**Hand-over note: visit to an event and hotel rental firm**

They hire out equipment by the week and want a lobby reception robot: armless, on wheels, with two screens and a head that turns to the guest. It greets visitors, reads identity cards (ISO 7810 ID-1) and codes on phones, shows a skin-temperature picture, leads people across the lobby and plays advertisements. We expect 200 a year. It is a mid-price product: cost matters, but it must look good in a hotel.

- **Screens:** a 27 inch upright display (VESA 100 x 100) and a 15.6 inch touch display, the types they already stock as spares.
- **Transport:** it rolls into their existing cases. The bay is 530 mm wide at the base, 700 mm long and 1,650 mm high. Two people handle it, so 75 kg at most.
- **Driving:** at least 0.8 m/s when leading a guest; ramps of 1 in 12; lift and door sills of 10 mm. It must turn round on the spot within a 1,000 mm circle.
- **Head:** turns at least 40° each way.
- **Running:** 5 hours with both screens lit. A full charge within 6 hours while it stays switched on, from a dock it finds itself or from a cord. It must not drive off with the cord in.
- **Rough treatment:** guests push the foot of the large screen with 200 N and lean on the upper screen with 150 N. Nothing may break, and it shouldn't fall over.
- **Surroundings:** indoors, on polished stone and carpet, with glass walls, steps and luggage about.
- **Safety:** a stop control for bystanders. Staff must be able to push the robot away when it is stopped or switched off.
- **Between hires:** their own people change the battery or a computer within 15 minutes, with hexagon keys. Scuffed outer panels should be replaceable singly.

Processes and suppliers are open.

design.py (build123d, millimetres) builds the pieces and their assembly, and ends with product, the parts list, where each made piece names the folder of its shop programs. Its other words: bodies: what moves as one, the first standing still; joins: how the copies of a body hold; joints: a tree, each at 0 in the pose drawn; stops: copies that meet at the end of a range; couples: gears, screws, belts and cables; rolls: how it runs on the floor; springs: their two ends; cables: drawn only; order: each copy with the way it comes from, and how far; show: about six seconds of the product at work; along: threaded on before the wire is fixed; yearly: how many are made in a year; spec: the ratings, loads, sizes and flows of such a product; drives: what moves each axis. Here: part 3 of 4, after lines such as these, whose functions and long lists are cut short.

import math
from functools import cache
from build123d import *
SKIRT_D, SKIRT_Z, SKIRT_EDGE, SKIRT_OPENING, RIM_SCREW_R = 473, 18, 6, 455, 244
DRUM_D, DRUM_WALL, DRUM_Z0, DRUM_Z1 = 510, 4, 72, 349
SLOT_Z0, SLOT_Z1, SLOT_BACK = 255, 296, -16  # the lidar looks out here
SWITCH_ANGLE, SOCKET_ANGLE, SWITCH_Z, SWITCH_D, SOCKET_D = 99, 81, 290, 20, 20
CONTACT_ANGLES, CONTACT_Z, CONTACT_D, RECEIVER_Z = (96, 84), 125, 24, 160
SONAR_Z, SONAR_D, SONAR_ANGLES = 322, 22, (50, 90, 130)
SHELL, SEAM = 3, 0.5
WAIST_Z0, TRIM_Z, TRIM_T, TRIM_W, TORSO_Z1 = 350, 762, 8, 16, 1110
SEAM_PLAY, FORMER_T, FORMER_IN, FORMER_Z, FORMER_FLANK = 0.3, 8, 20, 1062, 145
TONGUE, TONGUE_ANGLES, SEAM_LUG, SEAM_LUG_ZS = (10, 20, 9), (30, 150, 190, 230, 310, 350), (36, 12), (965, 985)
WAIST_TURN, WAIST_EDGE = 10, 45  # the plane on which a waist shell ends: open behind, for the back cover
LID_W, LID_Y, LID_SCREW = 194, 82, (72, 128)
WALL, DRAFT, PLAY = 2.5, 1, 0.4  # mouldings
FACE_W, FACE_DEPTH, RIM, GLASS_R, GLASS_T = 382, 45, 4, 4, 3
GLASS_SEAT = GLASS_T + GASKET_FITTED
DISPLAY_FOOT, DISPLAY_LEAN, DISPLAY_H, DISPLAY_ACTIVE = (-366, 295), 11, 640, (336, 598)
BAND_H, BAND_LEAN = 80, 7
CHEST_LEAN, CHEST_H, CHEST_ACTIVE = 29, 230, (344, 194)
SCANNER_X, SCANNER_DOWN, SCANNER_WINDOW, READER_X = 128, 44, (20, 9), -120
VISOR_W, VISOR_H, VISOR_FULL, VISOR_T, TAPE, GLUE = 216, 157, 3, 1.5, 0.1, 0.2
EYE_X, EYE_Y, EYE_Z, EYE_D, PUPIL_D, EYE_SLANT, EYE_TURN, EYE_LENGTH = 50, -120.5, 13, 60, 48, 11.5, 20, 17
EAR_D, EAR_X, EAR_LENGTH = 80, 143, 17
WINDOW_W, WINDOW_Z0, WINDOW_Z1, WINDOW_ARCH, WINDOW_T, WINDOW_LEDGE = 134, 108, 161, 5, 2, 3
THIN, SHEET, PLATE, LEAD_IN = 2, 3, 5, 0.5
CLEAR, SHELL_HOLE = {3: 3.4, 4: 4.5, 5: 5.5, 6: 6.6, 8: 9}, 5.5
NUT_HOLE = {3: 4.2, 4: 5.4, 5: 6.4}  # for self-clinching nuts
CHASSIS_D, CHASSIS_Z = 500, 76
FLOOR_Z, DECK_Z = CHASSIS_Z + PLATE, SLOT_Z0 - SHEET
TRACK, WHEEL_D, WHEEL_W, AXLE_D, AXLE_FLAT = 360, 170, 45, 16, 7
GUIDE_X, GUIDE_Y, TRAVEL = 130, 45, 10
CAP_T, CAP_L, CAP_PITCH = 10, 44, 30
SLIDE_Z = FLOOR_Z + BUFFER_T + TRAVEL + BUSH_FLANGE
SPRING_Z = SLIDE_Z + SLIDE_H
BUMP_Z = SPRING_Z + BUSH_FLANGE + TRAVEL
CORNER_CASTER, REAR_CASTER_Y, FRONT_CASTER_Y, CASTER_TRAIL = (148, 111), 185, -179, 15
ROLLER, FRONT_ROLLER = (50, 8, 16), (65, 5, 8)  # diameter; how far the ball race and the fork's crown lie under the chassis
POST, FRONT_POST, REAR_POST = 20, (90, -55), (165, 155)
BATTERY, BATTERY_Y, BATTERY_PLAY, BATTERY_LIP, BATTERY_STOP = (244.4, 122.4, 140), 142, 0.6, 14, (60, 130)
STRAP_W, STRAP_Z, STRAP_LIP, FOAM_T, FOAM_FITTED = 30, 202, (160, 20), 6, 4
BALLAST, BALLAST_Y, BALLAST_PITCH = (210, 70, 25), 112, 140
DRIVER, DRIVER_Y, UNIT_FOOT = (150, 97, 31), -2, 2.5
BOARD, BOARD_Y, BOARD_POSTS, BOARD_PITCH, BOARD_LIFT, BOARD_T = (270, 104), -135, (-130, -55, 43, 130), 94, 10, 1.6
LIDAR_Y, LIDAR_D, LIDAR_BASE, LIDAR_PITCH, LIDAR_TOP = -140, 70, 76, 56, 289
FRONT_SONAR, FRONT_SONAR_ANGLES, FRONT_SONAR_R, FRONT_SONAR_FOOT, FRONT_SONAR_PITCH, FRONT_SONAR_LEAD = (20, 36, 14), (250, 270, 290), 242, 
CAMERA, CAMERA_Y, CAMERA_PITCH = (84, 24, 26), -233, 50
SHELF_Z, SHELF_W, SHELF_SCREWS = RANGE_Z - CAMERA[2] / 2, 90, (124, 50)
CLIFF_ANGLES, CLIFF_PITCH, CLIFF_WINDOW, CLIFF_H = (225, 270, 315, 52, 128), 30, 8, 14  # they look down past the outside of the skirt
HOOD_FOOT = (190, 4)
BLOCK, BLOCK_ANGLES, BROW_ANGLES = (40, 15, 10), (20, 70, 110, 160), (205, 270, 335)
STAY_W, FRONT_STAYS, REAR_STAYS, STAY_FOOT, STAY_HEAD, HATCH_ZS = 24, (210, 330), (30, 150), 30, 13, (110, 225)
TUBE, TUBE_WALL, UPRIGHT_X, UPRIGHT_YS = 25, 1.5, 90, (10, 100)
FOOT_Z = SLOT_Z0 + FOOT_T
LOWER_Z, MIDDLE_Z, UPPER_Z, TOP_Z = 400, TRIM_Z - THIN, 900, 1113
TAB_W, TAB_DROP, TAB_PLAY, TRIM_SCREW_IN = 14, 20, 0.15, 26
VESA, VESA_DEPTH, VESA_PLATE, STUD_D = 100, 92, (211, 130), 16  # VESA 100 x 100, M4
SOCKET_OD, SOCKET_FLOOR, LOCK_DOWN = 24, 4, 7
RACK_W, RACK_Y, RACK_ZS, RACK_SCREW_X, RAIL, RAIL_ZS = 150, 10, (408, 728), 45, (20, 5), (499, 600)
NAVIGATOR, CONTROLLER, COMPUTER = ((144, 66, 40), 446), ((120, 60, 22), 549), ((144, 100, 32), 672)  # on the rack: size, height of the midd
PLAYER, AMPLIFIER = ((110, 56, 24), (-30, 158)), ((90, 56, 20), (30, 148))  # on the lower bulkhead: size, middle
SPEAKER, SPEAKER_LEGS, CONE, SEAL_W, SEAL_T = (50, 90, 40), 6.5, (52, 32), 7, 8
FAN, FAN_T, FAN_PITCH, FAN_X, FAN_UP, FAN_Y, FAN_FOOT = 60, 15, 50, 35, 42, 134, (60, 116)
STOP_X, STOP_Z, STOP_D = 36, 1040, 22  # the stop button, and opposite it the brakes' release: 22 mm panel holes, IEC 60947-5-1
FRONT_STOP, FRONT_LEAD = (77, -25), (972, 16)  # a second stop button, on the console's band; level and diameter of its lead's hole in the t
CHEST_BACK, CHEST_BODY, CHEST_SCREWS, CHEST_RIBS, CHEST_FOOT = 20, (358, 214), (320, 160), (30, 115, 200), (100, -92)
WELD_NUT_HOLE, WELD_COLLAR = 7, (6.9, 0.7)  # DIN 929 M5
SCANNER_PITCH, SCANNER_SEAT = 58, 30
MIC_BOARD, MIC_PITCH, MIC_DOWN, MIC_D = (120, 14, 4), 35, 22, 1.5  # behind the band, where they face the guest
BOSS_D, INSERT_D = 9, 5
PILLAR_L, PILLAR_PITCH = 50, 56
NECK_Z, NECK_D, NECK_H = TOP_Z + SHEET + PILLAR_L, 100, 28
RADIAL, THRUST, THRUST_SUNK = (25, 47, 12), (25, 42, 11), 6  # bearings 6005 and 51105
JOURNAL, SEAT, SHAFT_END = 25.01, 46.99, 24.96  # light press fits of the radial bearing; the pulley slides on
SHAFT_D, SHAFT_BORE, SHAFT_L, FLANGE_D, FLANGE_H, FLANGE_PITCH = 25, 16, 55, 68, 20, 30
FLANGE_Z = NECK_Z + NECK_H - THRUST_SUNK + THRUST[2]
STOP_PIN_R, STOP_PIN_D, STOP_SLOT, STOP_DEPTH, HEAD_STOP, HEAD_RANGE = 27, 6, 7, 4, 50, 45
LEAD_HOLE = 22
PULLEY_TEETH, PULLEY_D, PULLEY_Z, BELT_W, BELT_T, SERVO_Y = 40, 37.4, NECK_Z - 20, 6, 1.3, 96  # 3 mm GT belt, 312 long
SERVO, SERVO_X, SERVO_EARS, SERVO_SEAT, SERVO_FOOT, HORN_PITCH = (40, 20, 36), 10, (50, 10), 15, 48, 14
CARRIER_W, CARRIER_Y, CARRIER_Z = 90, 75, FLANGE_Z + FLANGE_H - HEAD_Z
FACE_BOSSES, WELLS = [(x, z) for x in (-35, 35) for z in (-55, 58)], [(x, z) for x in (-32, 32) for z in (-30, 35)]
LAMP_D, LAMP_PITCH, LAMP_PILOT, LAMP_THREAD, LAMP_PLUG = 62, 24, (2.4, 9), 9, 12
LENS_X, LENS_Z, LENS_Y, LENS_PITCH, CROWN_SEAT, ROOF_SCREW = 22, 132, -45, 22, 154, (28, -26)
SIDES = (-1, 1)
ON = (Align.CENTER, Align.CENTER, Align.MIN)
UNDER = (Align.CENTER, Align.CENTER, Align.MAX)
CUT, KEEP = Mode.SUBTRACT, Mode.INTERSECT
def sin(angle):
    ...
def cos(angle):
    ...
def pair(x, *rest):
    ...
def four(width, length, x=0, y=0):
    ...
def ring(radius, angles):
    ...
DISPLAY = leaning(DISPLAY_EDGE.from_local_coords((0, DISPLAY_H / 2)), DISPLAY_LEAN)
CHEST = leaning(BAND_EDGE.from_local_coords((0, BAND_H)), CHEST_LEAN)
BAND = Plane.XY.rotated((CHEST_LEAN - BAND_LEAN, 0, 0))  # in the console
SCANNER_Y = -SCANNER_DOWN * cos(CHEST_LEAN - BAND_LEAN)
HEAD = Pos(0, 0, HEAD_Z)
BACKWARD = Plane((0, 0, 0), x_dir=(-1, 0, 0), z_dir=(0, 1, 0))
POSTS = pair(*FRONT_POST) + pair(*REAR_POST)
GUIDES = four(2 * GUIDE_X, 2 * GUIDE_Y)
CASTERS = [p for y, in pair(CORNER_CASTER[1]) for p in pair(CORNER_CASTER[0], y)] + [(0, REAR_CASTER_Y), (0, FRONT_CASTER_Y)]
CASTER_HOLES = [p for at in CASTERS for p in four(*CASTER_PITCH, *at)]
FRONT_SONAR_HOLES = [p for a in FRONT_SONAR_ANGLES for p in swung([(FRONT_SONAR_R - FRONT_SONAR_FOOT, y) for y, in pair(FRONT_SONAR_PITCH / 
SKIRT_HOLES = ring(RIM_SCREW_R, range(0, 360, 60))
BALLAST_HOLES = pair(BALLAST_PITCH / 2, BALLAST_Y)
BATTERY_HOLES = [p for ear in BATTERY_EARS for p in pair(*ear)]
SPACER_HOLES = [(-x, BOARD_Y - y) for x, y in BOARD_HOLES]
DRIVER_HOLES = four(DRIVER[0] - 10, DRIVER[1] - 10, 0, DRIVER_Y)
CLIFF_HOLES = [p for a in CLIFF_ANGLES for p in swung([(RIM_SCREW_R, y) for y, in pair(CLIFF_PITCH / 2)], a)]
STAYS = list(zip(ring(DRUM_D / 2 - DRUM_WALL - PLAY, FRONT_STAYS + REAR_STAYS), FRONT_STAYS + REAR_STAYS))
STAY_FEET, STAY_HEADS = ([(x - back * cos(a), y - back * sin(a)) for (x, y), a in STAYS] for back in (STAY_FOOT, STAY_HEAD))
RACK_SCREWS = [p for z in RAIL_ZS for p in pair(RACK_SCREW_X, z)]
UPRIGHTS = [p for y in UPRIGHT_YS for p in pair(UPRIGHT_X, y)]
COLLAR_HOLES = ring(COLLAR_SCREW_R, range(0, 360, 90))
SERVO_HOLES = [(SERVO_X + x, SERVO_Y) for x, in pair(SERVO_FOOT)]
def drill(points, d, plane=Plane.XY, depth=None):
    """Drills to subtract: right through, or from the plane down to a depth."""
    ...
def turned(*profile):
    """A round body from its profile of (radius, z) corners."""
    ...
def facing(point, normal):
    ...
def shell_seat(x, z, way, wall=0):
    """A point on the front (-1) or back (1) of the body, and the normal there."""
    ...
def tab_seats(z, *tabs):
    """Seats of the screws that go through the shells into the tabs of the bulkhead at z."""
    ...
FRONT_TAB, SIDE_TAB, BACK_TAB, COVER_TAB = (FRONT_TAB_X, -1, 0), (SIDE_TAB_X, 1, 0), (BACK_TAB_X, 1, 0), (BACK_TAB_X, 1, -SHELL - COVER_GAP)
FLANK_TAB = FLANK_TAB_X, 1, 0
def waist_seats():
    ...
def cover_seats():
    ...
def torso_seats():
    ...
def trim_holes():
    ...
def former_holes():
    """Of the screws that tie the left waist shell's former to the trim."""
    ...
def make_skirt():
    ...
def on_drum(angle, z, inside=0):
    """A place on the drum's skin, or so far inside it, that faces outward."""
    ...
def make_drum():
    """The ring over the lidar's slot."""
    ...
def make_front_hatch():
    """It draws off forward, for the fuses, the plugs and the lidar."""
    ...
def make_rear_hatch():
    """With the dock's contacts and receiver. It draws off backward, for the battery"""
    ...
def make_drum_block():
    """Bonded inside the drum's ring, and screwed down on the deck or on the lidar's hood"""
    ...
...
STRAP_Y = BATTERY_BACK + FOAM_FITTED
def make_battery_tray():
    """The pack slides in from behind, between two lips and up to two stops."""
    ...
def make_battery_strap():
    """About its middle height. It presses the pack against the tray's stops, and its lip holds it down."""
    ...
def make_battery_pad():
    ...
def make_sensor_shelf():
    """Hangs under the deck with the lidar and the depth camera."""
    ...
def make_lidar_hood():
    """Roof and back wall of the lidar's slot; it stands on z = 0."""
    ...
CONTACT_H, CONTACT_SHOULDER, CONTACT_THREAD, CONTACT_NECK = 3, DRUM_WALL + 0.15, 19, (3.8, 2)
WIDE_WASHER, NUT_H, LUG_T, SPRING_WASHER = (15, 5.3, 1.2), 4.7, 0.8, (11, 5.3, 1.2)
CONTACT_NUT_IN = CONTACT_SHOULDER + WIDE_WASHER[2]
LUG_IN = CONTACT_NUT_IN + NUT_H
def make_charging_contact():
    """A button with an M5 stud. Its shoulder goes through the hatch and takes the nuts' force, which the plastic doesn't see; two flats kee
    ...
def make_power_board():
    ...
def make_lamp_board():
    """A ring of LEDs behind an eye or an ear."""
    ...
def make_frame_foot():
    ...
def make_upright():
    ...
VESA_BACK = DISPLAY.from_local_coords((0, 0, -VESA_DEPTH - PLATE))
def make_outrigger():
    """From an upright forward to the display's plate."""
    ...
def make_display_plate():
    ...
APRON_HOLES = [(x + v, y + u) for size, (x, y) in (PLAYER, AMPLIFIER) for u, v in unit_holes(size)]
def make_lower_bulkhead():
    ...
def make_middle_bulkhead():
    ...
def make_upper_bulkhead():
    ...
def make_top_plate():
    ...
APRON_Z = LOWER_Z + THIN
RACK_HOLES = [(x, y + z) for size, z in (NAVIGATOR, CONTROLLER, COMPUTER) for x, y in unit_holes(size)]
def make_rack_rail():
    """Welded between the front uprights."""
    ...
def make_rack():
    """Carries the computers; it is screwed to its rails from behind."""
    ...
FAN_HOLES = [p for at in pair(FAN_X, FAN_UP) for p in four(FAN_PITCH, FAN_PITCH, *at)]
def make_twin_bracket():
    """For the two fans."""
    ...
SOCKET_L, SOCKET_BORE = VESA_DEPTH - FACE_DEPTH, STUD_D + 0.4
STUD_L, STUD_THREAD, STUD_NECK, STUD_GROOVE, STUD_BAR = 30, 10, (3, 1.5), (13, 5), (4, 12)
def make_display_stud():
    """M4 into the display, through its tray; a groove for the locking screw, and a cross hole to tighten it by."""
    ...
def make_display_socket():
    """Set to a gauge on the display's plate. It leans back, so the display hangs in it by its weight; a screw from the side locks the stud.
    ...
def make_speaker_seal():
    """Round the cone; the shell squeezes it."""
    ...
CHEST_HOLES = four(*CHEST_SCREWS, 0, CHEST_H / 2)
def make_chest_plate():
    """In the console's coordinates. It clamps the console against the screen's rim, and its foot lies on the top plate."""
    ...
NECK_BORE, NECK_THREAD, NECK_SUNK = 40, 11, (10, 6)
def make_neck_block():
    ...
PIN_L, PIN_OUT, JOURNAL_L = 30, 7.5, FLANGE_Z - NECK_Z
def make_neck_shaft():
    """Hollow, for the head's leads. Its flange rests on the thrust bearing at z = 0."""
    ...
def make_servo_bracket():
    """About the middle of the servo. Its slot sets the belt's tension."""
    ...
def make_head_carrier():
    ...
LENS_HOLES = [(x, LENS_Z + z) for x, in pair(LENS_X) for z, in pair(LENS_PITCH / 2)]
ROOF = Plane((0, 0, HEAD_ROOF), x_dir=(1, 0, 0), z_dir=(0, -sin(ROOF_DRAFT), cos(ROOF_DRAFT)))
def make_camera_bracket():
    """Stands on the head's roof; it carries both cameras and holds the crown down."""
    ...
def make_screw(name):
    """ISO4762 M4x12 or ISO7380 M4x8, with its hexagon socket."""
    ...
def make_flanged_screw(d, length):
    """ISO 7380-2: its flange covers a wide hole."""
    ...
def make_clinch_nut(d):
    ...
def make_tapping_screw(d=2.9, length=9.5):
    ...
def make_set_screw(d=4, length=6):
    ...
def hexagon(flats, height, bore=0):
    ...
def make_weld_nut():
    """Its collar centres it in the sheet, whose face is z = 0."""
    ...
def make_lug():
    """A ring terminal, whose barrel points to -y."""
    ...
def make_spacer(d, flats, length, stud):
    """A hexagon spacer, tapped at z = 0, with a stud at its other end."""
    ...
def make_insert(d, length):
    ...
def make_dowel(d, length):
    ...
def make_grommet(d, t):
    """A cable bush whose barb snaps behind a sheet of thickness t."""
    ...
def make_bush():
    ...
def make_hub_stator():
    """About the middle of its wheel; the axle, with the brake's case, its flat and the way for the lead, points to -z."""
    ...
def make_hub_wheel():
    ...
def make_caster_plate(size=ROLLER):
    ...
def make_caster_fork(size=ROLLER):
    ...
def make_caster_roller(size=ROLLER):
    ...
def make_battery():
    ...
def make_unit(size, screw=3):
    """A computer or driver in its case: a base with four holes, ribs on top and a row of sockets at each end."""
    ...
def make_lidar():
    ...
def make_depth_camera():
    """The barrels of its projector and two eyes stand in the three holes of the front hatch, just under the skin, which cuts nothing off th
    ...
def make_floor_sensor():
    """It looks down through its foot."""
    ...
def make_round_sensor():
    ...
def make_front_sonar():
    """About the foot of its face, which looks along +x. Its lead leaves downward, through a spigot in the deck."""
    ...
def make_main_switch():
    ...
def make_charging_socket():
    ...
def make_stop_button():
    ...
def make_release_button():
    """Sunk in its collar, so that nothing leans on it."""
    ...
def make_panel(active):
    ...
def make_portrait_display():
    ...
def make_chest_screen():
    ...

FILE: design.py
def make_code_scanner():
    """About its seat; the nose fills the band's window."""
    with BuildPart() as scanner:
        with BuildSketch():
            SlotCenterToCenter(SCANNER_PITCH, 10)
            add(holes(pair(SCANNER_PITCH / 2, 0), CLEAR[3]), mode=CUT)
        extrude(amount=-THIN)
        Box(44, 24, 20, align=UNDER)
        with BuildSketch():
            RectangleRounded(SCANNER_WINDOW[0] - PLAY, SCANNER_WINDOW[1] - PLAY, 2)
        extrude(amount=SCANNER_SEAT)
        split(bisect_by=Plane(BAND.origin - Vector(0, SCANNER_Y, -SCANNER_SEAT), z_dir=BAND.z_dir), keep=Keep.BOTTOM)
    return scanner.part


def make_flat_module(width, length, height):
    with BuildPart() as module:
        with BuildSketch():
            RectangleRounded(width, length, 2)
        extrude(amount=-height)
    return module.part


def make_fan():
    with BuildPart() as fan:
        with BuildSketch():
            RectangleRounded(FAN, FAN, 4)
            add(holes(four(FAN_PITCH, FAN_PITCH), CLEAR[4]), mode=CUT)
        extrude(amount=FAN_T)
        Cylinder(FAN / 2 - 2, FAN_T, align=ON, mode=CUT)
        Cylinder(13, 14, align=ON)
        with PolarLocations(FAN / 3, 7):
            Box(18, 1.5, 12, align=ON)
    return fan.part


def make_speaker():
    """A closed box, about the middle of its face, with two tapped legs."""
    with BuildPart() as speaker:
        with BuildSketch():
            RectangleRounded(*SPEAKER[:2], 8)
        extrude(amount=-SPEAKER[2])
        with Locations(*SPEAKER_HOLES):
            Cylinder(BOSS_D / 2, SPEAKER_LEGS, align=ON)
        add(drill(SPEAKER_HOLES, 4, Plane.XY.offset(SPEAKER_LEGS), SPEAKER_LEGS), mode=CUT)
        with BuildSketch():
            SlotOverall(*CONE, rotation=90)
        extrude(amount=-6, taper=55, mode=CUT)
    return speaker.part


def make_camera(lens):
    with BuildPart() as camera:
        Box(30, 30, 12, align=ON)
        Cylinder(lens / 2, 26, align=ON)
        add(drill([(0, y) for y, in pair(LENS_PITCH / 2)], 3, Plane.XY.offset(6), 6), mode=CUT)
    return camera.part


SERVO_TOP, HORN_T = 10, 4


def make_servo():
    """About its output's axis, with its ears on z = 0."""
    with BuildPart() as servo:
        with BuildSketch():
            with Locations((SERVO_X, 0)):
                RectangleRounded(SERVO_EARS[0] + 8, SERVO[1], 2)
            add(holes(four(*SERVO_EARS, SERVO_X), CLEAR[3]), mode=CUT)
        extrude(amount=SHEET)
        with Locations((SERVO_X, 0, SERVO_TOP)):
            Box(*SERVO, align=UNDER)
        add(drill([(0, 0)], 6.06, Plane.XY.offset(SERVO_TOP), 10), mode=CUT)
    return servo.part


def make_servo_horn():
    with BuildPart() as horn:
        add(turned((0, -HORN_T - 10), (3, -HORN_T - 10), (3, -HORN_T), (10, -HORN_T), (10, 0), (0, 0)))
        add(drill(pair(HORN_PITCH / 2, 0), 3), mode=CUT)
    return horn.part


def toothed_pulley(bore):
    with BuildPart() as pulley:
        with BuildSketch(Plane.XY.offset(1)):
            Circle(PULLEY_D / 2)
            with PolarLocations(PULLEY_D / 2 - 0.3, PULLEY_TEETH):
                Circle(0.85, mode=CUT)
        extrude(amount=BELT_W + 2)
        with Locations((0, 0, 0), (0, 0, BELT_W + 3)):
            Cylinder(PULLEY_D / 2 + 2.5, 1, align=ON)
        add(drill([(0, 0)], bore), mode=CUT)
    return pulley.part


SET_Z, SET_ANGLES = 14.5, (0, 270)


def make_neck_pulley():
    """Its hub bears on the inner ring, and takes up the play of both bearings."""
    with BuildPart() as pulley:
        add(toothed_pulley(SHAFT_D))
        add(turned((SHAFT_D / 2, BELT_W + 4), (19, BELT_W + 4), (19, 19), (15.5, 19), (15.5, 20), (SHAFT_D / 2, 20)))
        with Locations(*[facing((0, 0, SET_Z), (cos(a), sin(a), 0)) for a in SET_ANGLES]):
            Cylinder(2, PULLEY_D, align=ON, mode=CUT)
    return pulley.part


def make_servo_pulley():
    with BuildPart() as pulley:
        add(toothed_pulley(6))
        add(drill(pair(HORN_PITCH / 2, 0), CLEAR[3]), mode=CUT)
    return pulley.part


def make_belt():
    with BuildPart() as belt:
        with BuildSketch():
            SlotCenterToCenter(SERVO_Y, PULLEY_D + 2 * BELT_T, rotation=90)
            SlotCenterToCenter(SERVO_Y, PULLEY_D, rotation=90, mode=CUT)
        extrude(amount=BELT_W)
    return belt.part


# ---------------------------------------------------------------- the robot
FLIP = Rot(180, 0, 0)
SERVO_Z = TOP_Z + SHEET + SERVO_SEAT
HORN_Z = SERVO_Z + SERVO_TOP + 1 + HORN_T
WHEELS = [Plane((side * TRACK / 2, 0, WHEEL_D / 2), x_dir=(0, side, 0), z_dir=(side, 0, 0)).location for side in SIDES]
EYES = [HEAD * Plane((side * EYE_X, EYE_Y, EYE_Z), x_dir=(side * cos(EYE_TURN), 0, sin(EYE_TURN)), z_dir=(0, -1, 0)).location for side in SIDES]
EARS = [HEAD * Plane((side * (EAR_X - EAR_LENGTH), 0, 0), x_dir=(0, 0, 1), z_dir=(side, 0, 0)).location for side in SIDES]
LAMPS = [eye * Pos(0, 0, -EYE_LENGTH - BOARD_T) for eye in EYES] + [ear * Pos(0, 0, -BOARD_T) for ear in EARS]
SCANNER_HOLES = [(SCANNER_X + x, SCANNER_Y) for x, in pair(SCANNER_PITCH / 2)]


def upright(points, z, within=Location()):
    return [within * Pos(x, y, z) for x, y in points]


def inverted(points, z, within=Location()):
    return [place * FLIP for place in upright(points, z, within)]


def rearward(x, y, z):
    return Pos(x, y, z) * BACKWARD.location


def forward(x, y, z):
    return Pos(x, y, z) * Plane.XZ.location


def on_rack(unit):
    return rearward(0, RACK_Y + SHEET / 2, unit[1])


def on_apron(unit):
    return Pos(*unit[1], APRON_Z) * Rot(0, 0, 90)


def placed(places, piece):
    return [place * piece for place in places]


def screws(name, places):
    return placed(places, make_screw(name))


def flanged(d, length, places):
    return placed(places, make_flanged_screw(d, length))


def radial(radius, angles, z):
    return [Rot(0, 0, a) * Pos(radius, 0, z) for a in angles]


def on_contacts(depth):
    return [on_drum(a, CONTACT_Z, depth) * FLIP for a in CONTACT_ANGLES]


def both_sides(z, t):
    """Right and left, for a flat piece of the left side."""
    return [Pos(0, 0, z + t) * Rot(0, 180, 0), Pos(0, 0, z)]


def inside_drum(angle, z, sag):
    """For a nut, whose rim bears on the hollow side of the wall."""
    return on_drum(angle, z, DRUM_WALL + sag) * FLIP


ROLLERS = [facing((x, y + CASTER_TRAIL, size[0] / 2), (1, 0, 0)) for (x, y), size in zip(CASTERS, [ROLLER] * 5 + [FRONT_ROLLER])]
STOP_BUTTON, RELEASE_BUTTON = (facing(*shell_seat(x, STOP_Z, 1)) for x in (STOP_X, -STOP_X))
FRONT_BUTTON = CHEST.location * BAND.location * Pos(*FRONT_STOP, 0)
FAN_BRACKET = Pos(0, 0, MIDDLE_Z) * Rot(0, 180, 0)
SERVO_BRACKETS = [Pos(SERVO_X, SERVO_Y, TOP_Z + SHEET) * Rot(0, 0, a) for a in (0, 180)]
BLOCKS = radial(RIM_SCREW_R, BLOCK_ANGLES, SLOT_Z0) + radial(RIM_SCREW_R, BROW_ANGLES, SLOT_Z1 + THIN)

STAY_PLACES = [Pos(x, y, FLOOR_Z) * Rot(0, 0, a) for (x, y), a in STAYS]
SOCKETS = [DISPLAY.location * Pos(x, y, -VESA_DEPTH) * Rot(0, 0, 180 * (x < 0)) for x, y in four(VESA, VESA)]


def speaker_places(points=((0, 0),), wall=0):
    """Right and left, square to the speakers' seats: on the skin, or on the inside of the shell."""
    normal = speaker_seat().z_dir
    return [Plane((side * p.X, p.Y, p.Z), x_dir=(-normal.Y, side * normal.X, 0), z_dir=(side * normal.X, normal.Y, normal.Z)).location for side in SIDES for p in under_speaker(points, wall)]


@cache
def speakers():
    legs = min(speaker_seat().to_local_coords(p).Z for p in under_speaker(SPEAKER_HOLES, SHELL))
    return [place * Pos(0, 0, legs - SPEAKER_LEGS - 2.5 * TAPE) for place in speaker_places()]


def behind_tabs(z, t, *tabs):
    return [facing(point - normal * (SHELL + TAB_PLAY + t), -normal) for point, normal in tab_seats(z, *tabs)]


@cache
def clinch_nuts(d):
    """The self-clinching nuts of one size: the sheet that each is pressed into, and its place."""
    sheets = {
        3: {"Lower bulkhead-1": inverted(APRON_HOLES, LOWER_Z),
            "Rack-1": [forward(x, RACK_Y - SHEET / 2, z) for x, z in RACK_HOLES],
            "Deck-1": inverted(FRONT_SONAR_HOLES, DECK_Z),
            **{f"Servo bracket-{k}": inverted([(SERVO_EARS[0] / 2, y) for y, in pair(SERVO_EARS[1] / 2)], SERVO_SEAT - THIN, place) for k, place in enumerate(SERVO_BRACKETS, 1)},
            "Camera bracket-1": inverted(pair(*ROOF_SCREW), CROWN_SEAT - THIN, HEAD)},
        4: {"Deck-1": upright(four(*SHELF_SCREWS, 0, LIDAR_Y), SLOT_Z0) + inverted(pair(*HOOD_FOOT) + ring(RIM_SCREW_R, BLOCK_ANGLES), DECK_Z),
            "Lidar hood-1": inverted(ring(RIM_SCREW_R, BROW_ANGLES), SLOT_Z1),
            **{f"Hatch stay-{k}": inverted([(-STAY_HEAD, 0)], POST_L - THIN, place) + [place * facing((-THIN, 0, z - FLOOR_Z), (-1, 0, 0)) for z in HATCH_ZS]
               for k, place in enumerate(STAY_PLACES, 1)},
            "Lower bulkhead-1": behind_tabs(LOWER_Z, THIN, FRONT_TAB, SIDE_TAB, COVER_TAB),
            "Middle bulkhead-1": behind_tabs(MIDDLE_Z, THIN, FRONT_TAB, SIDE_TAB, COVER_TAB) + inverted(trim_holes(), MIDDLE_Z) + upright(pair(*FAN_FOOT), TRIM_Z),
            "Upper bulkhead-1": behind_tabs(UPPER_Z, THIN, FRONT_TAB, BACK_TAB, FLANK_TAB),
            "Top plate-1": behind_tabs(TOP_Z - SHEET, SHEET, BACK_TAB, FLANK_TAB) + inverted(SERVO_HOLES + pair(*LID_SCREW), TOP_Z),
            "Twin bracket-1": [FAN_BRACKET * forward(x, FAN_Y - THIN, z) for x, z in FAN_HOLES],
            "Head carrier-1": [HEAD * forward(x, CARRIER_Y - SHEET, z) for x, z in WELLS],
            "Camera bracket-1": upright(pair(*ROOF_SCREW), THIN, HEAD * ROOF.location)},
        5: {"Top plate-1": inverted(four(PILLAR_PITCH, PILLAR_PITCH), TOP_Z)},
    }
    return [(sheet, place) for sheet, places in sheets[d].items() for place in places]


def nuts(d):
    return placed([place for sheet, place in clinch_nuts(d)], make_clinch_nut(d))


if __name__ == "__main__":
    wing_ways = [(side, Vector(side * p.X, p.Y, p.Z), Vector(side * q.X, q.Y, q.Z)) for side in SIDES for p, q in zip(wing_seats(), wing_seats(SHELL))]
    fans = [rearward(x, FAN_Y, MIDDLE_Z - FAN_UP) for x, in pair(FAN_X)]
    chest, display = CHEST.location, DISPLAY.location
    assembly = Compound(children=[
        Pos(0, 0, CHASSIS_Z) * make_chassis_plate(),  # Chassis plate-1
        Pos(0, BALLAST_Y, CHASSIS_Z - BALLAST[2]) * make_ballast(),  # Ballast-1
        *screws("ISO4762 M5x30", inverted(BALLAST_HOLES, CHASSIS_Z - BALLAST[2])),  # Ballast screw
        *placed(upright(CASTERS[:-1], CHASSIS_Z), make_caster_plate()),  # Caster plate
        *placed(upright(CASTERS[:-1], CHASSIS_Z), make_caster_fork()),  # Caster fork
        *placed(ROLLERS[:-1], make_caster_roller()),  # Caster roller
        Pos(*CASTERS[-1], CHASSIS_Z) * make_caster_plate(FRONT_ROLLER),  # Front caster plate-1
        Pos(*CASTERS[-1], CHASSIS_Z) * make_caster_fork(FRONT_ROLLER),  # Front caster fork-1
        ROLLERS[-1] * make_caster_roller(FRONT_ROLLER),  # Front caster roller-1
        *screws("ISO4762 M5x8", inverted(CASTER_HOLES, CHASSIS_Z - SHEET)),  # Caster screw
        *placed(upright(pair(GUIDE_X, 0), WHEEL_D / 2), make_wheel_carrier()),  # Wheel carrier
        *placed([facing((x, y, z), (0, 0, way)) for x, y in GUIDES for way, z in zip(SIDES, (SLIDE_Z, SPRING_Z))], make_bush()),  # Guide bush
        *placed(WHEELS, make_hub_stator()),  # Hub stator
        *placed(WHEELS, make_hub_wheel()),  # Hub wheel
        *placed(upright(pair(GUIDE_X, 0), WHEEL_D / 2 - AXLE_FLAT), make_axle_cap()),  # Axle cap
        *screws("ISO4762 M6x25", inverted(four(2 * GUIDE_X, CAP_PITCH), WHEEL_D / 2 - AXLE_FLAT - CAP_T)),  # Axle screw
        *placed(upright(GUIDES, FLOOR_Z) + upright(GUIDES, BUMP_Z), make_buffer()),  # Buffer
        *placed(upright(GUIDES, SPRING_Z), make_wheel_spring()),  # Wheel spring
        *placed(upright(GUIDES, FLOOR_Z), make_spring_rod()),  # Spring rod
        *flanged(6, 16, inverted(GUIDES, CHASSIS_Z) + upright(pair(GUIDE_X, -GUIDE_Y), SLOT_Z0)),  # Rod screw
        *placed(radial(RIM_SCREW_R, CLIFF_ANGLES, FLOOR_Z), make_floor_sensor()),  # Floor sensor
        *screws("ISO7380 M3x6", upright(CLIFF_HOLES, FLOOR_Z + THIN)),  # Floor sensor screw
        Pos(0, 0, FLOOR_Z) * make_battery_tray(),  # Battery tray-1
        *screws("ISO4762 M4x6", upright(BATTERY_HOLES, FLOOR_Z + THIN)),  # Tray screw
        Pos(0, BATTERY_Y, FLOOR_Z + THIN) * make_battery(),  # Battery-1
        forward(0, STRAP_Y, STRAP_Z) * make_battery_pad(),  # Battery pad-1
        Pos(0, 0, STRAP_Z) * make_battery_strap(),  # Battery strap-1
        *screws("ISO4762 M5x16", [rearward(x, y + POST / 2 + THIN, STRAP_Z) for x, y in pair(*REAR_POST)]),  # Strap screw
        Pos(0, DRIVER_Y, FLOOR_Z) * make_unit(DRIVER, 4),  # Motor driver-1
        *screws("ISO4762 M4x8", upright(DRIVER_HOLES, FLOOR_Z + UNIT_FOOT)),  # Driver screw
        *placed(inverted(SPACER_HOLES, FLOOR_Z + BOARD_LIFT), make_spacer(3, 5.5, BOARD_LIFT, PLATE)),  # Board spacer
        Pos(0, BOARD_Y, FLOOR_Z + BOARD_LIFT) * Rot(0, 0, 180) * make_power_board(),  # Power board-1
        *screws("ISO7380 M3x6", upright(SPACER_HOLES, FLOOR_Z + BOARD_LIFT + BOARD_T)),  # Board screw
        *placed(STAY_PLACES, make_hatch_stay()),  # Hatch stay
        *screws("ISO4762 M4x6", upright(STAY_FEET, FLOOR_Z + THIN)),  # Stay foot screw
        *screws("ISO4762 M4x8", upright(STAY_HEADS, SLOT_Z0)),  # Stay head screw
        *placed(upright(POSTS, FLOOR_Z), make_deck_post()),  # Deck post
        *screws("ISO4762 M8x20", inverted(POSTS, CHASSIS_Z)),  # Post screw
        Pos(0, 0, DECK_Z) * make_deck(),  # Deck-1
        *screws("ISO7380 M8x16", upright(pair(*FRONT_POST), SLOT_Z0)),  # Deck screw
        Pos(0, LIDAR_Y, SHELF_Z) * make_sensor_shelf(),  # Sensor shelf-1
        *screws("ISO7380 M4x8", inverted(four(*SHELF_SCREWS, 0, LIDAR_Y), DECK_Z - THIN)),  # Shelf screw
        Pos(0, LIDAR_Y, SHELF_Z) * make_lidar(),  # Lidar-1
        Pos(0, CAMERA_Y, SHELF_Z) * make_depth_camera(),  # Depth camera-1
        *screws("ISO7380 M3x6", inverted(four(LIDAR_PITCH, LIDAR_PITCH, 0, LIDAR_Y) + pair(CAMERA_PITCH / 2, CAMERA_Y), SHELF_Z - THIN)),  # Sensor screw
        *placed(radial(FRONT_SONAR_R, FRONT_SONAR_ANGLES, SLOT_Z0), make_front_sonar()),  # Front sonar
        *screws("ISO7380 M3x8", upright(FRONT_SONAR_HOLES, SLOT_Z0 + THIN)),  # Sonar screw
        Pos(0, 0, SLOT_Z0) * make_lidar_hood(),  # Lidar hood-1
        *screws("ISO4762 M4x8", upright(pair(*HOOD_FOOT), SLOT_Z0 + THIN)),  # Hood screw
        Pos(0, 0, CHASSIS_Z) * make_skirt(),  # Skirt-1
        *screws("ISO7380 M4x8", inverted(SKIRT_HOLES, CHASSIS_Z - SHELL)),  # Skirt screw
        Location() * make_drum(),  # Drum-1
        Location() * make_front_hatch(),  # Front hatch-1
        Location() * make_rear_hatch(),  # Rear hatch-1
        *placed(BLOCKS, make_drum_block()),  # Drum block
        *flanged(4, 16, [block * Pos(0, 0, BLOCK[2]) for block in BLOCKS]),  # Drum screw
        *placed([place * forward(0, FORMER_T / 2, 0) for place in radial(DRUM_D / 2 - DRUM_WALL - TAPE, TONGUE_ANGLES, DRUM_Z1)], make_drum_tongue()),  # Drum tongue
        *flanged(4, 10, [on_drum(a, z) for a in FRONT_STAYS + REAR_STAYS for z in HATCH_ZS]),  # Hatch screw
        on_drum(SWITCH_ANGLE, SWITCH_Z) * make_main_switch(),  # Main switch-1
        inside_drum(SWITCH_ANGLE, SWITCH_Z, 0.3) * washer(SWITCH_D + 5, SWITCH_D, 4),  # Switch nut-1
        on_drum(SOCKET_ANGLE, SWITCH_Z) * make_charging_socket(),  # Charging socket-1
        inside_drum(SOCKET_ANGLE, SWITCH_Z, 0.35) * hexagon(23, 3, SOCKET_D),  # Socket nut-1
        *placed([on_drum(a, CONTACT_Z) for a in CONTACT_ANGLES], make_charging_contact()),  # Charging contact
        *placed(on_contacts(CONTACT_SHOULDER), washer(*WIDE_WASHER)),  # Contact washer
        *placed(on_contacts(CONTACT_NUT_IN) + on_contacts(LUG_IN + LUG_T + SPRING_WASHER[2]), hexagon(8, NUT_H, 5)),  # Contact nut
        *placed(on_contacts(LUG_IN), make_lug()),  # Contact lug
        *placed(on_contacts(LUG_IN + LUG_T), washer(*SPRING_WASHER)),  # Contact spring washer
        on_drum(90, RECEIVER_Z) * make_round_sensor(),  # Dock receiver-1
        *placed([on_drum(a, SONAR_Z) for a in SONAR_ANGLES], make_round_sensor()),  # Sonar
        Pos(0, 0, SLOT_Z0) * make_frame_foot(),  # Frame foot-1
        *screws("ISO4762 M8x25", upright(pair(*REAR_POST), FOOT_Z)),  # Frame bolt
        *screws("ISO4762 M6x25", upright(pair(GUIDE_X, GUIDE_Y), FOOT_Z)),  # Frame screw
        *placed(upright(UPRIGHTS, FOOT_Z), make_upright()),  # Upright
        *placed(upright(pair(UPRIGHT_X, UPRIGHT_YS[0] - TUBE / 2), VESA_BACK.Z), make_outrigger()),  # Outrigger
        display * Pos(0, 0, -VESA_DEPTH - PLATE) * make_display_plate(),  # Display plate-1
        Pos(0, 0, LOWER_Z) * make_lower_bulkhead(),  # Lower bulkhead-1
        Pos(0, 0, MIDDLE_Z) * make_middle_bulkhead(),  # Middle bulkhead-1
        Pos(0, 0, UPPER_Z) * make_upper_bulkhead(),  # Upper bulkhead-1
        Pos(0, 0, TOP_Z) * make_top_plate(),  # Top plate-1
        Pos(0, 0, TOP_Z + SHEET) * make_grommet(LEAD_HOLE, SHEET),  # Neck grommet-1
        *placed([forward(0, RACK_Y - SHEET / 2, z) for z in RAIL_ZS], make_rack_rail()),  # Rack rail
        forward(0, RACK_Y + SHEET / 2, 0) * make_rack(),  # Rack-1
        *flanged(4, 8, [rearward(x, RACK_Y + SHEET / 2, z) for x, z in RACK_SCREWS]),  # Rack screw
        on_rack(NAVIGATOR) * make_unit(NAVIGATOR[0]),  # Navigation computer-1
        on_rack(CONTROLLER) * make_unit(CONTROLLER[0]),  # Base controller-1
        on_rack(COMPUTER) * make_unit(COMPUTER[0]),  # Interaction computer-1
        on_apron(PLAYER) * make_unit(PLAYER[0]),  # Advertising player-1
        on_apron(AMPLIFIER) * make_unit(AMPLIFIER[0]),  # Amplifier-1
        *screws("ISO7380 M3x8", [rearward(x, RACK_Y + SHEET / 2 + UNIT_FOOT, z) for x, z in RACK_HOLES] + upright(APRON_HOLES, APRON_Z + UNIT_FOOT)),  # Unit screw
        FAN_BRACKET * make_twin_bracket(),  # Twin bracket-1
        *screws("ISO4762 M4x6", inverted(pair(*FAN_FOOT), MIDDLE_Z - THIN)),  # Bracket screw
        *placed(fans, make_fan()),  # Fan
        *screws("ISO7380 M4x20", [place for fan in fans for place in upright(four(FAN_PITCH, FAN_PITCH), FAN_T, fan)]),  # Fan screw
        *placed(speakers(), make_speaker()),  # Speaker
        *placed(speakers(), make_speaker_seal()),  # Speaker seal
        *flanged(4, 8, [place * Pos(0, 0, 2 * TAPE) for place in speaker_places(SPEAKER_HOLES)]),  # Speaker screw
        *placed(inverted(four(PILLAR_PITCH, PILLAR_PITCH), NECK_Z), make_spacer(5, 8, PILLAR_L, 8)),  # Neck pillar
        *screws("ISO4762 M5x30", upright(four(PILLAR_PITCH, PILLAR_PITCH), NECK_Z + NECK_H - NECK_SUNK[1])),  # Pillar screw
        Pos(0, 0, NECK_Z) * make_neck_block(),  # Neck block-1
        Pos(0, 0, NECK_Z) * washer(RADIAL[1], 32.6, RADIAL[2]),  # Bearing outer ring-1
        Pos(0, 0, NECK_Z) * washer(32, RADIAL[0], RADIAL[2]),  # Bearing inner ring-1
        Pos(0, 0, FLANGE_Z - THRUST[2]) * washer(THRUST[1], THRUST[0] + 1, THRUST[2] - 4),  # Thrust race-1
        Pos(0, 0, FLANGE_Z - 4) * washer(THRUST[1], THRUST[0], 4),  # Thrust washer-1
        Pos(0, 0, FLANGE_Z) * make_neck_shaft(),  # Neck shaft-1
        Pos(0, -STOP_PIN_R, FLANGE_Z - PIN_OUT) * make_dowel(STOP_PIN_D, PIN_L),  # Stop pin-1
        Pos(0, 0, PULLEY_Z) * make_neck_pulley(),  # Neck pulley-1
        *placed([facing((x, y, PULLEY_Z + SET_Z), (x, y, 0)) for x, y in ring(SHAFT_END / 2 + 6, SET_ANGLES)], make_set_screw()),  # Set screw
        *placed(SERVO_BRACKETS, make_servo_bracket()),  # Servo bracket
        *screws("ISO4762 M4x8", upright(SERVO_HOLES, TOP_Z + SHEET + THIN)),  # Servo bracket screw
        Pos(0, SERVO_Y, SERVO_Z) * make_servo(),  # Neck servo-1
        *screws("ISO7380 M3x8", upright(four(*SERVO_EARS, SERVO_X, SERVO_Y), SERVO_Z + SHEET)),  # Servo screw
        Pos(0, SERVO_Y, HORN_Z) * make_servo_horn(),  # Servo horn-1
        Pos(0, SERVO_Y, HORN_Z) * make_servo_pulley(),  # Servo pulley-1
        *screws("ISO7380 M3x14", upright(pair(HORN_PITCH / 2, SERVO_Y), HORN_Z + BELT_W + 4)),  # Horn screw
        Pos(0, SERVO_Y / 2, PULLEY_Z + 2) * make_belt(),  # Neck belt-1
        Location() * make_yoke(),  # Yoke-1
        *screws("ISO7380 M4x10", upright(COLLAR_HOLES, NECK_Z + NECK_H + WALL)),  # Yoke screw
        Location() * make_neck_lid(),  # Neck lid-1
        *screws("ISO4762 M4x8", [seat * Pos(0, 0, WALL) for seat in LID_SEATS]),  # Lid screw
        HEAD * make_head_carrier(),  # Head carrier-1
        *screws("ISO4762 M4x10", upright(four(FLANGE_PITCH, FLANGE_PITCH), CARRIER_Z + SHEET, HEAD)),  # Carrier screw
        HEAD * make_head_front(),  # Head front-1
        *placed([HEAD * rearward(x, -CARRIER_Y, z) for x, z in FACE_BOSSES], make_insert(4, 6)),  # Face insert
        *screws("ISO4762 M4x8", [HEAD * rearward(x, SHEET - CARRIER_Y, z) for x, z in FACE_BOSSES]),  # Face screw
        HEAD * make_head_back(),  # Head back-1
        *screws("ISO4762 M4x8", [HEAD * seat * Pos(0, 0, WALL) for seat in HEAD_SEATS]),  # Head screw
        HEAD * make_visor(),  # Visor-1
        *placed(EYES, make_eye_ring()),  # Eye ring
        *placed([eye * EYE_FACE.offset(-PUPIL_RIM).location for eye in EYES], make_pupil()),  # Pupil
        *placed(EARS, make_ear()),  # Ear
        *placed(LAMPS, make_lamp_board()),  # Lamp board
        *placed([place for lamp in LAMPS[:2] for place in inverted(pair(LAMP_PITCH / 2, 0), 0, lamp)], make_tapping_screw()),  # Eye screw
        *screws("ISO7380 M3x8", [place for lamp in LAMPS[2:] for place in inverted(pair(LAMP_PITCH / 2, 0), 0, lamp)]),  # Ear screw
        HEAD * make_crown(),  # Crown-1
        HEAD * CROWN_FACE.offset(-WINDOW_T).location * make_crown_window(),  # Crown window-1
        HEAD * make_camera_bracket(),  # Camera bracket-1
        *screws("ISO7380 M3x6", [HEAD * seat * Pos(0, 0, WALL) for seat in CROWN_SEATS]),  # Crown screw
        HEAD * forward(-LENS_X, LENS_Y, LENS_Z) * make_camera(12),  # Colour camera-1
        HEAD * forward(LENS_X, LENS_Y, LENS_Z) * make_camera(14),  # Thermal camera-1
        *screws("ISO7380 M3x6", [HEAD * rearward(x, LENS_Y + THIN, z) for x, z in LENS_HOLES]),  # Camera screw
        *screws("ISO7380 M4x8", inverted(pair(*ROOF_SCREW), -WALL, HEAD * ROOF.location)),  # Roof screw
        chest * make_console(),  # Console-1
        chest * Pos(0, CHEST_H / 2, -GLASS_SEAT) * make_screen_gasket(),  # Screen gasket-1
        chest * Pos(0, CHEST_H / 2, 0) * make_chest_screen(),  # Chest screen-1
        chest * Pos(0, CHEST_H / 2, 0) * make_panel(CHEST_ACTIVE),  # Chest glass-1
        chest * make_chest_plate(),  # Chest plate-1
        *screws("ISO7380 M4x8", inverted(CHEST_HOLES, -CHEST_BACK - THIN, chest)),  # Chest screw
        *placed(upright(pair(*CHEST_FOOT), TOP_Z + SHEET + THIN), make_weld_nut()),  # Weld nut
        *flanged(5, 10, inverted(pair(*CHEST_FOOT), TOP_Z)),  # Console screw
        *placed(inverted(SCANNER_HOLES, -SCANNER_SEAT, chest), make_insert(3, 4)),  # Scanner insert
        chest * Pos(SCANNER_X, SCANNER_Y, -SCANNER_SEAT) * make_code_scanner(),  # Code scanner-1
        *screws("ISO7380 M3x6", inverted(SCANNER_HOLES, -SCANNER_SEAT - THIN, chest)),  # Scanner screw
        chest * BAND.location * Pos(READER_X, -BAND_H / 2, -WALL) * make_flat_module(90, 50, 8),  # Card reader-1
        chest * BAND.location * Pos(0, -MIC_DOWN, -WALL) * make_flat_module(*MIC_BOARD),  # Microphone array-1
        Rot(0, 0, -WAIST_TURN) * make_waist_left(),  # Waist left-1
        Rot(0, 0, WAIST_TURN) * make_waist_right(),  # Waist right-1
        *flanged(4, 8, [facing(*seat) for seat in waist_seats()]),  # Waist screw
        *placed(both_sides(TRIM_Z - FORMER_T, FORMER_T), make_waist_former()),  # Waist former
        *placed(both_sides(TRIM_Z, TRIM_T), make_waist_trim()),  # Waist trim
        *placed(both_sides(LIP_Z, PLATE), make_trim_lip()),  # Trim lip
        *screws("ISO4762 M4x20", upright(trim_holes(), LIP_Z + PLATE)),  # Trim screw
        *placed(upright([p for hole in former_holes() for p in pair(*hole)], LIP_Z + PLATE), make_tapping_screw(length=19)),  # Former screw
        Location() * make_torso_left(),  # Torso left-1
        Location() * make_torso_right(),  # Torso right-1
        *flanged(4, 8, [facing(*seat) for seat in torso_seats()]),  # Torso screw
        *placed(both_sides(FORMER_Z, FORMER_T), make_torso_former()),  # Torso former
        *placed([Pos(0, back_seam(z + FORMER_T), z) for z in SEAM_LUG_ZS], make_seam_lug()),  # Seam lug
        Location() * make_wing_left(),  # Wing left-1
        Location() * make_wing_right(),  # Wing right-1
        *placed([facing(outer + Vector(side * 1.5 * TAPE, 0, 0), (-side, 0, 0)) for side, outer, inner in wing_ways], make_insert(4, 6)),  # Wing insert
        *screws("ISO7380 M4x8", [facing(inner - Vector(side * TAPE, 0, 0), (-side, 0, 0)) for side, outer, inner in wing_ways]),  # Wing screw
        *placed([STOP_BUTTON, FRONT_BUTTON], make_stop_button()),  # Stop button
        *placed([STOP_BUTTON * Pos(0, 0, -SHELL - 0.3) * FLIP, FRONT_BUTTON * Pos(0, 0, -WALL) * FLIP], washer(27, STOP_D, 5)),  # Stop button nut
        RELEASE_BUTTON * make_release_button(),  # Release button-1
        RELEASE_BUTTON * Pos(0, 0, -SHELL - 0.3) * FLIP * washer(27, STOP_D, 5),  # Release button nut-1
        display * make_display_tray(),  # Display tray-1

        display * make_portrait_display(),  # Portrait display-1
        display * make_panel(DISPLAY_ACTIVE),  # Portrait glass-1
        *placed(upright(four(VESA, VESA), -FACE_DEPTH - STUD_L, display), make_display_stud()),  # Display stud
        *placed(SOCKETS, make_display_socket()),  # Display socket
        *flanged(5, 10, [place * Pos(0, 0, SOCKET_FLOOR) for place in SOCKETS]),  # Display screw
        *screws("ISO4762 M4x8", [place * facing((STUD_GROOVE[0] / 2 + 8, 0, SOCKET_L - LOCK_DOWN), (1, 0, 0)) for place in SOCKETS]),  # Locking screw
        Location() * make_back_cover(),  # Back cover-1
        *flanged(4, 8, [facing(point + normal * 2 * TAPE, normal) for point, normal in cover_seats()]),  # Cover screw
        *nuts(3),  # Clinch nut M3
        *nuts(4),  # Clinch nut M4
        *nuts(5),  # Clinch nut M5
    ])


# ---------------------------------------------------------------- the product
def made(folder, material, finish):
    return {"folder": folder, "material": material, "finish": finish}


def bought(name, finish=None, grams=None, material=None, threads=None):
    return {key: value for key, value in {"bought": name, "finish": finish, "grams": grams, "material": material, "threads": threads}.items() if value}


def threads(d, points, z0, z1, male=False, pitch=None):
    return [{"male": male, "d": d, "pitch": pitch or {3: 0.5, 4: 0.7, 5: 0.8, 6: 1}[d], "from": [x, y, z0], "to": [x, y, z1]} for x, y in points]


def copies(name, *numbers):
    """Copies 1 to n, or first to last."""
    first, last = (1, *numbers)[-2:] if numbers else (1, 1)
    return [f"{name}-{k}" for k in range(first, last + 1)]


def put(names, way, travel):
    return {"put": names, "from": list(way), "travel": travel}


def group(name, first, *steps):
    return {"group": name, "steps": [{"put": first}, *steps]}


def each(name, ways, travel, first=1):
    return [put([f"{name}-{k}"], way, travel) for k, way in enumerate(ways, first)]


UP, DOWN, FRONT, BACK, LEFT, RIGHT = (0, 0, 1), (0, 0, -1), (0, -1, 0), (0, 1, 0), (1, 0, 0), (-1, 0, 0)
AXIS = [(0, 0)]
WHITE, DARK, BRIGHT = "#f4f5f6 paint", "#2b2d31 paint", "aluminium"
STEEL, ALLOY, BENT_ALLOY = "mild steel S235", "aluminium 6061-T6", "aluminium 5052-H32"
HUB = "brushless hub servo motor 24 V 150 W, tyre 170, with Hall sensors, 1024 line encoder and spring-applied brake 24 V 10 W 4 N m, which stays lifted at half voltage"
CASTER, FRONT_CASTER = (f"swivel caster {size[0]} mm, polyurethane, 76 high, plate 50 x 40, 40 kg" for size in (ROLLER, FRONT_ROLLER))
NECK_SERVO, PORTRAIT, TOUCH = "bus servo 12 V 2 A, 1.5 N m rated and 3 N m peak, metal gears 250:1, magnetic encoder", "27 inch open-frame display 12 V 30 W with cover glass", "15.6 inch touch display 12 V 10 W"
# The screws of the running gear, the frame and the neck go in with medium thread locker; none is used next to ABS or acrylic.
SCREWS = {
    "ISO4762 M4x6": ["Tray screw", "Stay foot screw", "Bracket screw"], "ISO4762 M4x10": ["Carrier screw"], "ISO4762 M4x20": ["Trim screw"],
    "ISO4762 M4x8": ["Driver screw", "Stay head screw", "Hood screw", "Servo bracket screw", "Lid screw", "Face screw", "Head screw", "Locking screw"],
    "ISO4762 M5x8": ["Caster screw"], "ISO4762 M5x16": ["Strap screw"], "ISO4762 M5x30": ["Ballast screw", "Pillar screw"],
    "ISO4762 M6x25": ["Axle screw", "Frame screw"], "ISO4762 M8x20": ["Post screw"], "ISO4762 M8x25": ["Frame bolt"],
    "ISO7380 M3x6": ["Floor sensor screw", "Board screw", "Sensor screw", "Crown screw", "Camera screw", "Scanner screw"],
    "ISO7380 M3x8": ["Unit screw", "Servo screw", "Ear screw", "Sonar screw"], "ISO7380 M3x14": ["Horn screw"],
    "ISO7380 M4x8": ["Skirt screw", "Shelf screw", "Roof screw", "Chest screw", "Wing screw"],
    "ISO7380 M4x10": ["Yoke screw"], "ISO7380 M4x20": ["Fan screw"], "ISO7380 M8x16": ["Deck screw"],
    "TAPPING 2.9x9.5": ["Eye screw"], "TAPPING 2.9x19": ["Former screw"], "ISO4026 M4x6": ["Set screw"], "ISO2338 6x30": ["Stop pin"],
    "INSERT M4x6": ["Face insert", "Wing insert"], "INSERT M3x4": ["Scanner insert"], "BEARING 6005": ["Bearing outer ring", "Bearing inner ring"],
    **{f"CLINCH M{d}": [f"Clinch nut M{d}"] for d in NUT_HOLE},
}
FLANGED_SCREWS = {
    (4, 8): ["Waist screw", "Torso screw", "Cover screw", "Rack screw", "Speaker screw"], (4, 10): ["Hatch screw"], (4, 16): ["Drum screw"],
    (5, 10): ["Console screw", "Display screw"], (6, 16): ["Rod screw"],
}
PIECES = {
    "Skirt": made("skirt", "ABS", "#17233f paint"),
    "Drum": made("drum", "ABS", WHITE),
    "Front hatch": made("front_hatch", "ABS", WHITE),
    "Rear hatch": made("rear_hatch", "ABS", WHITE),
    "Drum block": made("drum_block", "ABS", "white plastic"),
    "Waist left": made("waist_left", "ABS", WHITE),
    "Waist right": made("waist_right", "ABS", WHITE),
    "Back cover": made("back_cover", "ABS", WHITE),
    "Waist trim": made("waist_trim", BENT_ALLOY, "chrome"),
    "Torso left": made("torso_left", "ABS", WHITE),
    "Torso right": made("torso_right", "ABS", WHITE),
    "Yoke": made("yoke", "ABS", WHITE),
    "Neck lid": made("neck_lid", "ABS", WHITE),
    "Wing left": made("wing_left", "ABS", WHITE),
    "Wing right": made("wing_right", "ABS", WHITE),
    "Display tray": made("display_tray", "ABS", WHITE),
    "Console": made("console", "ABS", WHITE),
    "Head front": made("head_front", "ABS", WHITE),
    "Head back": made("head_back", "ABS", WHITE),
    "Crown": made("crown", "ABS", WHITE),
    "Visor": made("visor", "acrylic", "#0d0e14 plastic"),
    "Crown window": made("crown_window", "acrylic", "#0d0e14 plastic"),
    "Eye ring": made("eye_ring", "PA12", "#ecd9ff plastic"),
    "Pupil": made("pupil", "acrylic", "#0d0e14 plastic"),
    "Ear": made("ear", "acrylic", "#ffffff plastic"),
    "Chassis plate": made("chassis_plate", STEEL, DARK),
    "Ballast": made("ballast", STEEL, DARK),
    "Deck": made("deck", STEEL, "#c4c6c6 paint"),
    "Deck post": made("deck_post", ALLOY, BRIGHT),
    "Hatch stay": made("hatch_stay", STEEL, "zinc steel"),
    "Wheel carrier": made("wheel_carrier", ALLOY, BRIGHT),
    "Axle cap": made("axle_cap", STEEL, "zinc steel"),
    "Spring rod": made("spring_rod", "stainless steel 303", "stainless steel"),
    "Wheel spring": made("wheel_spring", "spring steel", "blackened steel"),
    "Buffer": made("buffer", "rubber NR", "black rubber"),
    "Battery tray": made("battery_tray", STEEL, "zinc steel"),
    "Battery strap": made("battery_strap", STEEL, "zinc steel"),
    "Battery pad": made("battery_pad", "foam", "black rubber"),
    "Sensor shelf": made("sensor_shelf", STEEL, "zinc steel"),
    "Lidar hood": made("lidar_hood", BENT_ALLOY, "#c4c6c6 paint"),
    "Charging contact": made("charging_contact", "brass C360", "chrome"),
    "Power board": made("power_board", "FR4", "green plastic"),
    "Lamp board": made("lamp_board", "FR4", "white plastic"),
    "Frame foot": made("frame_foot", STEEL, DARK),
    "Upright": made("upright", STEEL, DARK),
    "Outrigger": made("outrigger", STEEL, DARK),
    "Display plate": made("display_plate", STEEL, DARK),
    "Lower bulkhead": made("lower_bulkhead", STEEL, DARK),
    "Middle bulkhead": made("middle_bulkhead", STEEL, DARK),
    "Upper bulkhead": made("upper_bulkhead", STEEL, DARK),
    "Top plate": made("top_plate", STEEL, DARK),
    "Rack rail": made("rack_rail", STEEL, DARK),
    "Rack": made("rack", BENT_ALLOY, BRIGHT),
    "Twin bracket": made("twin_bracket", STEEL, "zinc steel"),
    "Display stud": made("display_stud", "stainless steel 303", "stainless steel"),
    "Display socket": made("display_socket", ALLOY, BRIGHT),
    "Speaker seal": made("speaker_seal", "foam", "black rubber"),
    "Chest plate": made("chest_plate", STEEL, "zinc steel"),
    "Neck block": made("neck_block", ALLOY, BRIGHT),
    "Neck shaft": made("neck_shaft", ALLOY, BRIGHT),
    "Servo bracket": made("servo_bracket", STEEL, "zinc steel"),
    "Head carrier": made("head_carrier", BENT_ALLOY, BRIGHT),
    "Camera bracket": made("camera_bracket", STEEL, "zinc steel"),
    "Drum tongue": made("drum_tongue", "ABS", "white plastic"),
    "Waist former": made("waist_former", "ABS", "white plastic"),
    "Trim lip": made("trim_lip", BENT_ALLOY, BRIGHT),
    "Torso former": made("torso_former", "ABS", "white plastic"),
    "Seam lug": made("seam_lug", "ABS", "white plastic"),
    "Screen gasket": made("screen_gasket", "foam", "black rubber"),
    "Hub stator": bought(HUB, "steel", 2200),
    "Hub wheel": bought(HUB, "black rubber", 1500),
    "Caster plate": bought(CASTER, "zinc steel", 80),
    "Caster fork": bought(CASTER, "zinc steel", 100),
    "Caster roller": bought(CASTER, "grey plastic", 60),
    "Front caster plate": bought(FRONT_CASTER, "zinc steel", 60),
    "Front caster fork": bought(FRONT_CASTER, "zinc steel", 70),
    "Front caster roller": bought(FRONT_CASTER, "grey plastic", 95),
    "Guide bush": bought("flanged polymer plain bearing 12 x 14 x 12", "#d8c36a plastic", 1, "PA6"),
    "Battery": bought("lithium iron phosphate pack 25.6 V 20 Ah, 30 A lasting and 60 A peak, with protection board, thermistor, and leads for load, 10 A charging port and CAN", "#2457a6 plastic", 5400),
    "Motor driver": bought("dual hub servo driver 24 V, 2 x 15 A, CAN, quick-stop input, 24 V high-side brake output with PWM hold at half voltage", "black paint", 450),
    "Board spacer": bought("hexagon spacer M3 x 10, male and female", "brass", 2, "brass", threads(3, AXIS, 0, 8) + threads(3, AXIS, BOARD_LIFT, BOARD_LIFT + PLATE, True)),
    "Neck pillar": bought("hexagon spacer M5 x 50, male and female", "zinc steel", 20, "steel", threads(5, AXIS, 0, 12) + threads(5, AXIS, PILLAR_L, PILLAR_L + 8, True)),
    "Weld nut": bought("hexagon weld nut DIN 929 M5", "zinc steel", 2, STEEL, threads(5, AXIS, -WELD_COLLAR[1], 4)),
    "Contact washer": bought("wide washer ISO 7093 M5", "brass", 1.5, "brass"),
    "Contact nut": bought("ISO4032 M5", "brass", None, "brass"),
    "Contact lug": bought("ring terminal DIN 46234 5-2.5, tinned", "steel", 1, "copper"),
    "Contact spring washer": bought("conical spring washer DIN 6796 M5", "zinc steel", 0.7, "spring steel"),
    "Neck grommet": bought("snap-in cable bush for a 22 mm hole", "black plastic", 1, "PA6"),
    **{name: bought(f"flanged button screw ISO 7380-2 M{d} x {length}", "stainless steel", None, "steel", threads(d, AXIS, 0, -length, True))
       for (d, length), names in FLANGED_SCREWS.items() for name in names},
    "Floor sensor": bought("infrared floor distance sensor 5 V, narrow beam", "black plastic", 5),
    "Sonar": bought("ultrasonic range sensor 5 V, for a 22 mm hole", "black plastic", 12, "ABS"),
    "Front sonar": bought("ultrasonic range sensor 5 V, 0.2 to 3 m, flat case", "black plastic", 12, "ABS"),
    "Dock receiver": bought("infrared docking receiver 5 V, left and right beams, for a 22 mm hole", "black plastic", 10, "ABS"),
    "Lidar": bought("laser scanner 5 V 2 W, 25 m", "black plastic", 220, None, threads(3, four(LIDAR_PITCH, LIDAR_PITCH), 0, 6)),
    "Depth camera": bought("depth camera, USB 5 V 2 W", "black plastic", 75, None, threads(3, pair(CAMERA_PITCH / 2, 0), 0, 6)),
    "Main switch": bought("round rocker switch 16 A 32 V, threaded M20 x 1", "black plastic", 14, "PA6", threads(SWITCH_D, AXIS, 0, -12, True, 1)),
    "Switch nut": bought("ring nut M20 x 1 of the rocker switch", "black plastic", 1, None, threads(SWITCH_D, AXIS, 0, 4, False, 1)),
    "Charging socket": bought("charging socket GX20, 4 sunk female contacts, 10 A", "chrome", 22, None, threads(SOCKET_D, AXIS, 0, -10, True, 1)),
    "Socket nut": bought("nut M20 x 1 of the charging socket", "chrome", 4, None, threads(SOCKET_D, AXIS, 0, 3, False, 1)),
    "Stop button": bought("emergency stop button 22 mm, latching, 2 NC 5 A", "#c0281e plastic", 35, None, threads(STOP_D, AXIS, 0, -14, True, 1)),
    "Stop button nut": bought("ring nut M22 x 1 of the stop button", "black plastic", 2, None, threads(STOP_D, AXIS, 0, 5, False, 1)),
    "Release button": bought("push button 22 mm, spring return, 2 NO 5 A", "#2457a6 plastic", 25, None, threads(STOP_D, AXIS, 0, -14, True, 1)),
    "Release button nut": bought("ring nut M22 x 1 of the push button", "black plastic", 2, None, threads(STOP_D, AXIS, 0, 5, False, 1)),
    "Navigation computer": bought("navigation computer 12 V 15 W with inertial unit", "aluminium", 450),
    "Base controller": bought("base controller 5 V 2 W, CAN and serial", "black paint", 140),
    "Interaction computer": bought("interaction computer 12 V 15 W with wireless and 4G", "aluminium", 520),
    "Advertising player": bought("advertising player 12 V 6 W", "black paint", 160),
    "Amplifier": bought("audio amplifier 12 V, 2 x 5 W", "black paint", 90),
    "Fan": bought("fan 60 x 15, 12 V 1 W", "black plastic", 35),
    "Speaker": bought("loudspeaker 4 ohm 5 W in a closed box", "black plastic", 150, None, threads(4, SPEAKER_HOLES, SPEAKER_LEGS, 0)),
    "Thrust race": bought("thrust ball bearing 51105", "steel", 38),
    "Thrust washer": bought("thrust ball bearing 51105", "steel", 20),
    "Neck servo": bought(NECK_SERVO, "black plastic", 65),
    "Servo horn": bought(NECK_SERVO, "aluminium", 5, None, threads(3, pair(HORN_PITCH / 2, 0), 0, -HORN_T)),
    "Neck pulley": bought("timing pulley 3GT, 40 teeth, bore 25", "aluminium", 33, None,
                          [{"male": False, "d": 4, "pitch": 0.7, "from": [19 * x, 19 * y, SET_Z], "to": [SHAFT_D / 2 * x, SHAFT_D / 2 * y, SET_Z]} for x, y in ring(1, SET_ANGLES)]),
    "Servo pulley": bought("timing pulley 3GT, 40 teeth, for a servo horn", "aluminium", 29),
    "Neck belt": bought("timing belt 3GT 312 x 6", "black rubber", 3, "rubber"),
    "Colour camera": bought("colour camera 2 megapixels, USB 5 V", "black plastic", 20, None, threads(3, [(0, y) for y, in pair(LENS_PITCH / 2)], 0, 6)),
    "Thermal camera": bought("thermal camera 256 x 192, USB 5 V", "black plastic", 28, None, threads(3, [(0, y) for y, in pair(LENS_PITCH / 2)], 0, 6)),
    "Chest screen": bought(TOUCH, "#26272c plastic", 1250, None, threads(4, four(*CHEST_SCREWS), -CHEST_BACK, 8 - CHEST_BACK)),
    "Chest glass": bought(TOUCH, "#a9c4f5 plastic", 450),
    "Portrait display": bought(PORTRAIT, "#101a33 plastic", 4300, None, threads(4, four(VESA, VESA), SHELL - FACE_DEPTH, SHELL - FACE_DEPTH + 10)),
    "Portrait glass": bought(PORTRAIT, "#e4f6ff plastic", 1500),
    "Code scanner": bought("code scanner module, USB 5 V", "black plastic", 30),
    "Card reader": bought("identity card reader ISO 14443, USB 5 V", "black plastic", 45, "ABS"),
    "Microphone array": bought("array of four microphones, USB 5 V", "green plastic", 10, "FR4"),
    **{name: bought(size) for size, names in SCREWS.items() for name in names},
}

HANDS = list(enumerate(("right", "left"), 1))
CASTER_PARTS = {k: {part: f"Caster {part}-{k}" if k < len(CASTERS) else f"Front caster {part}-1" for part in ("plate", "fork", "roller")} for k in range(1, len(CASTERS) + 1)}
NUTS = [(f"Clinch nut M{d}-{k}", sheet, place) for d in NUT_HOLE for k, (sheet, place) in enumerate(clinch_nuts(d), 1)]
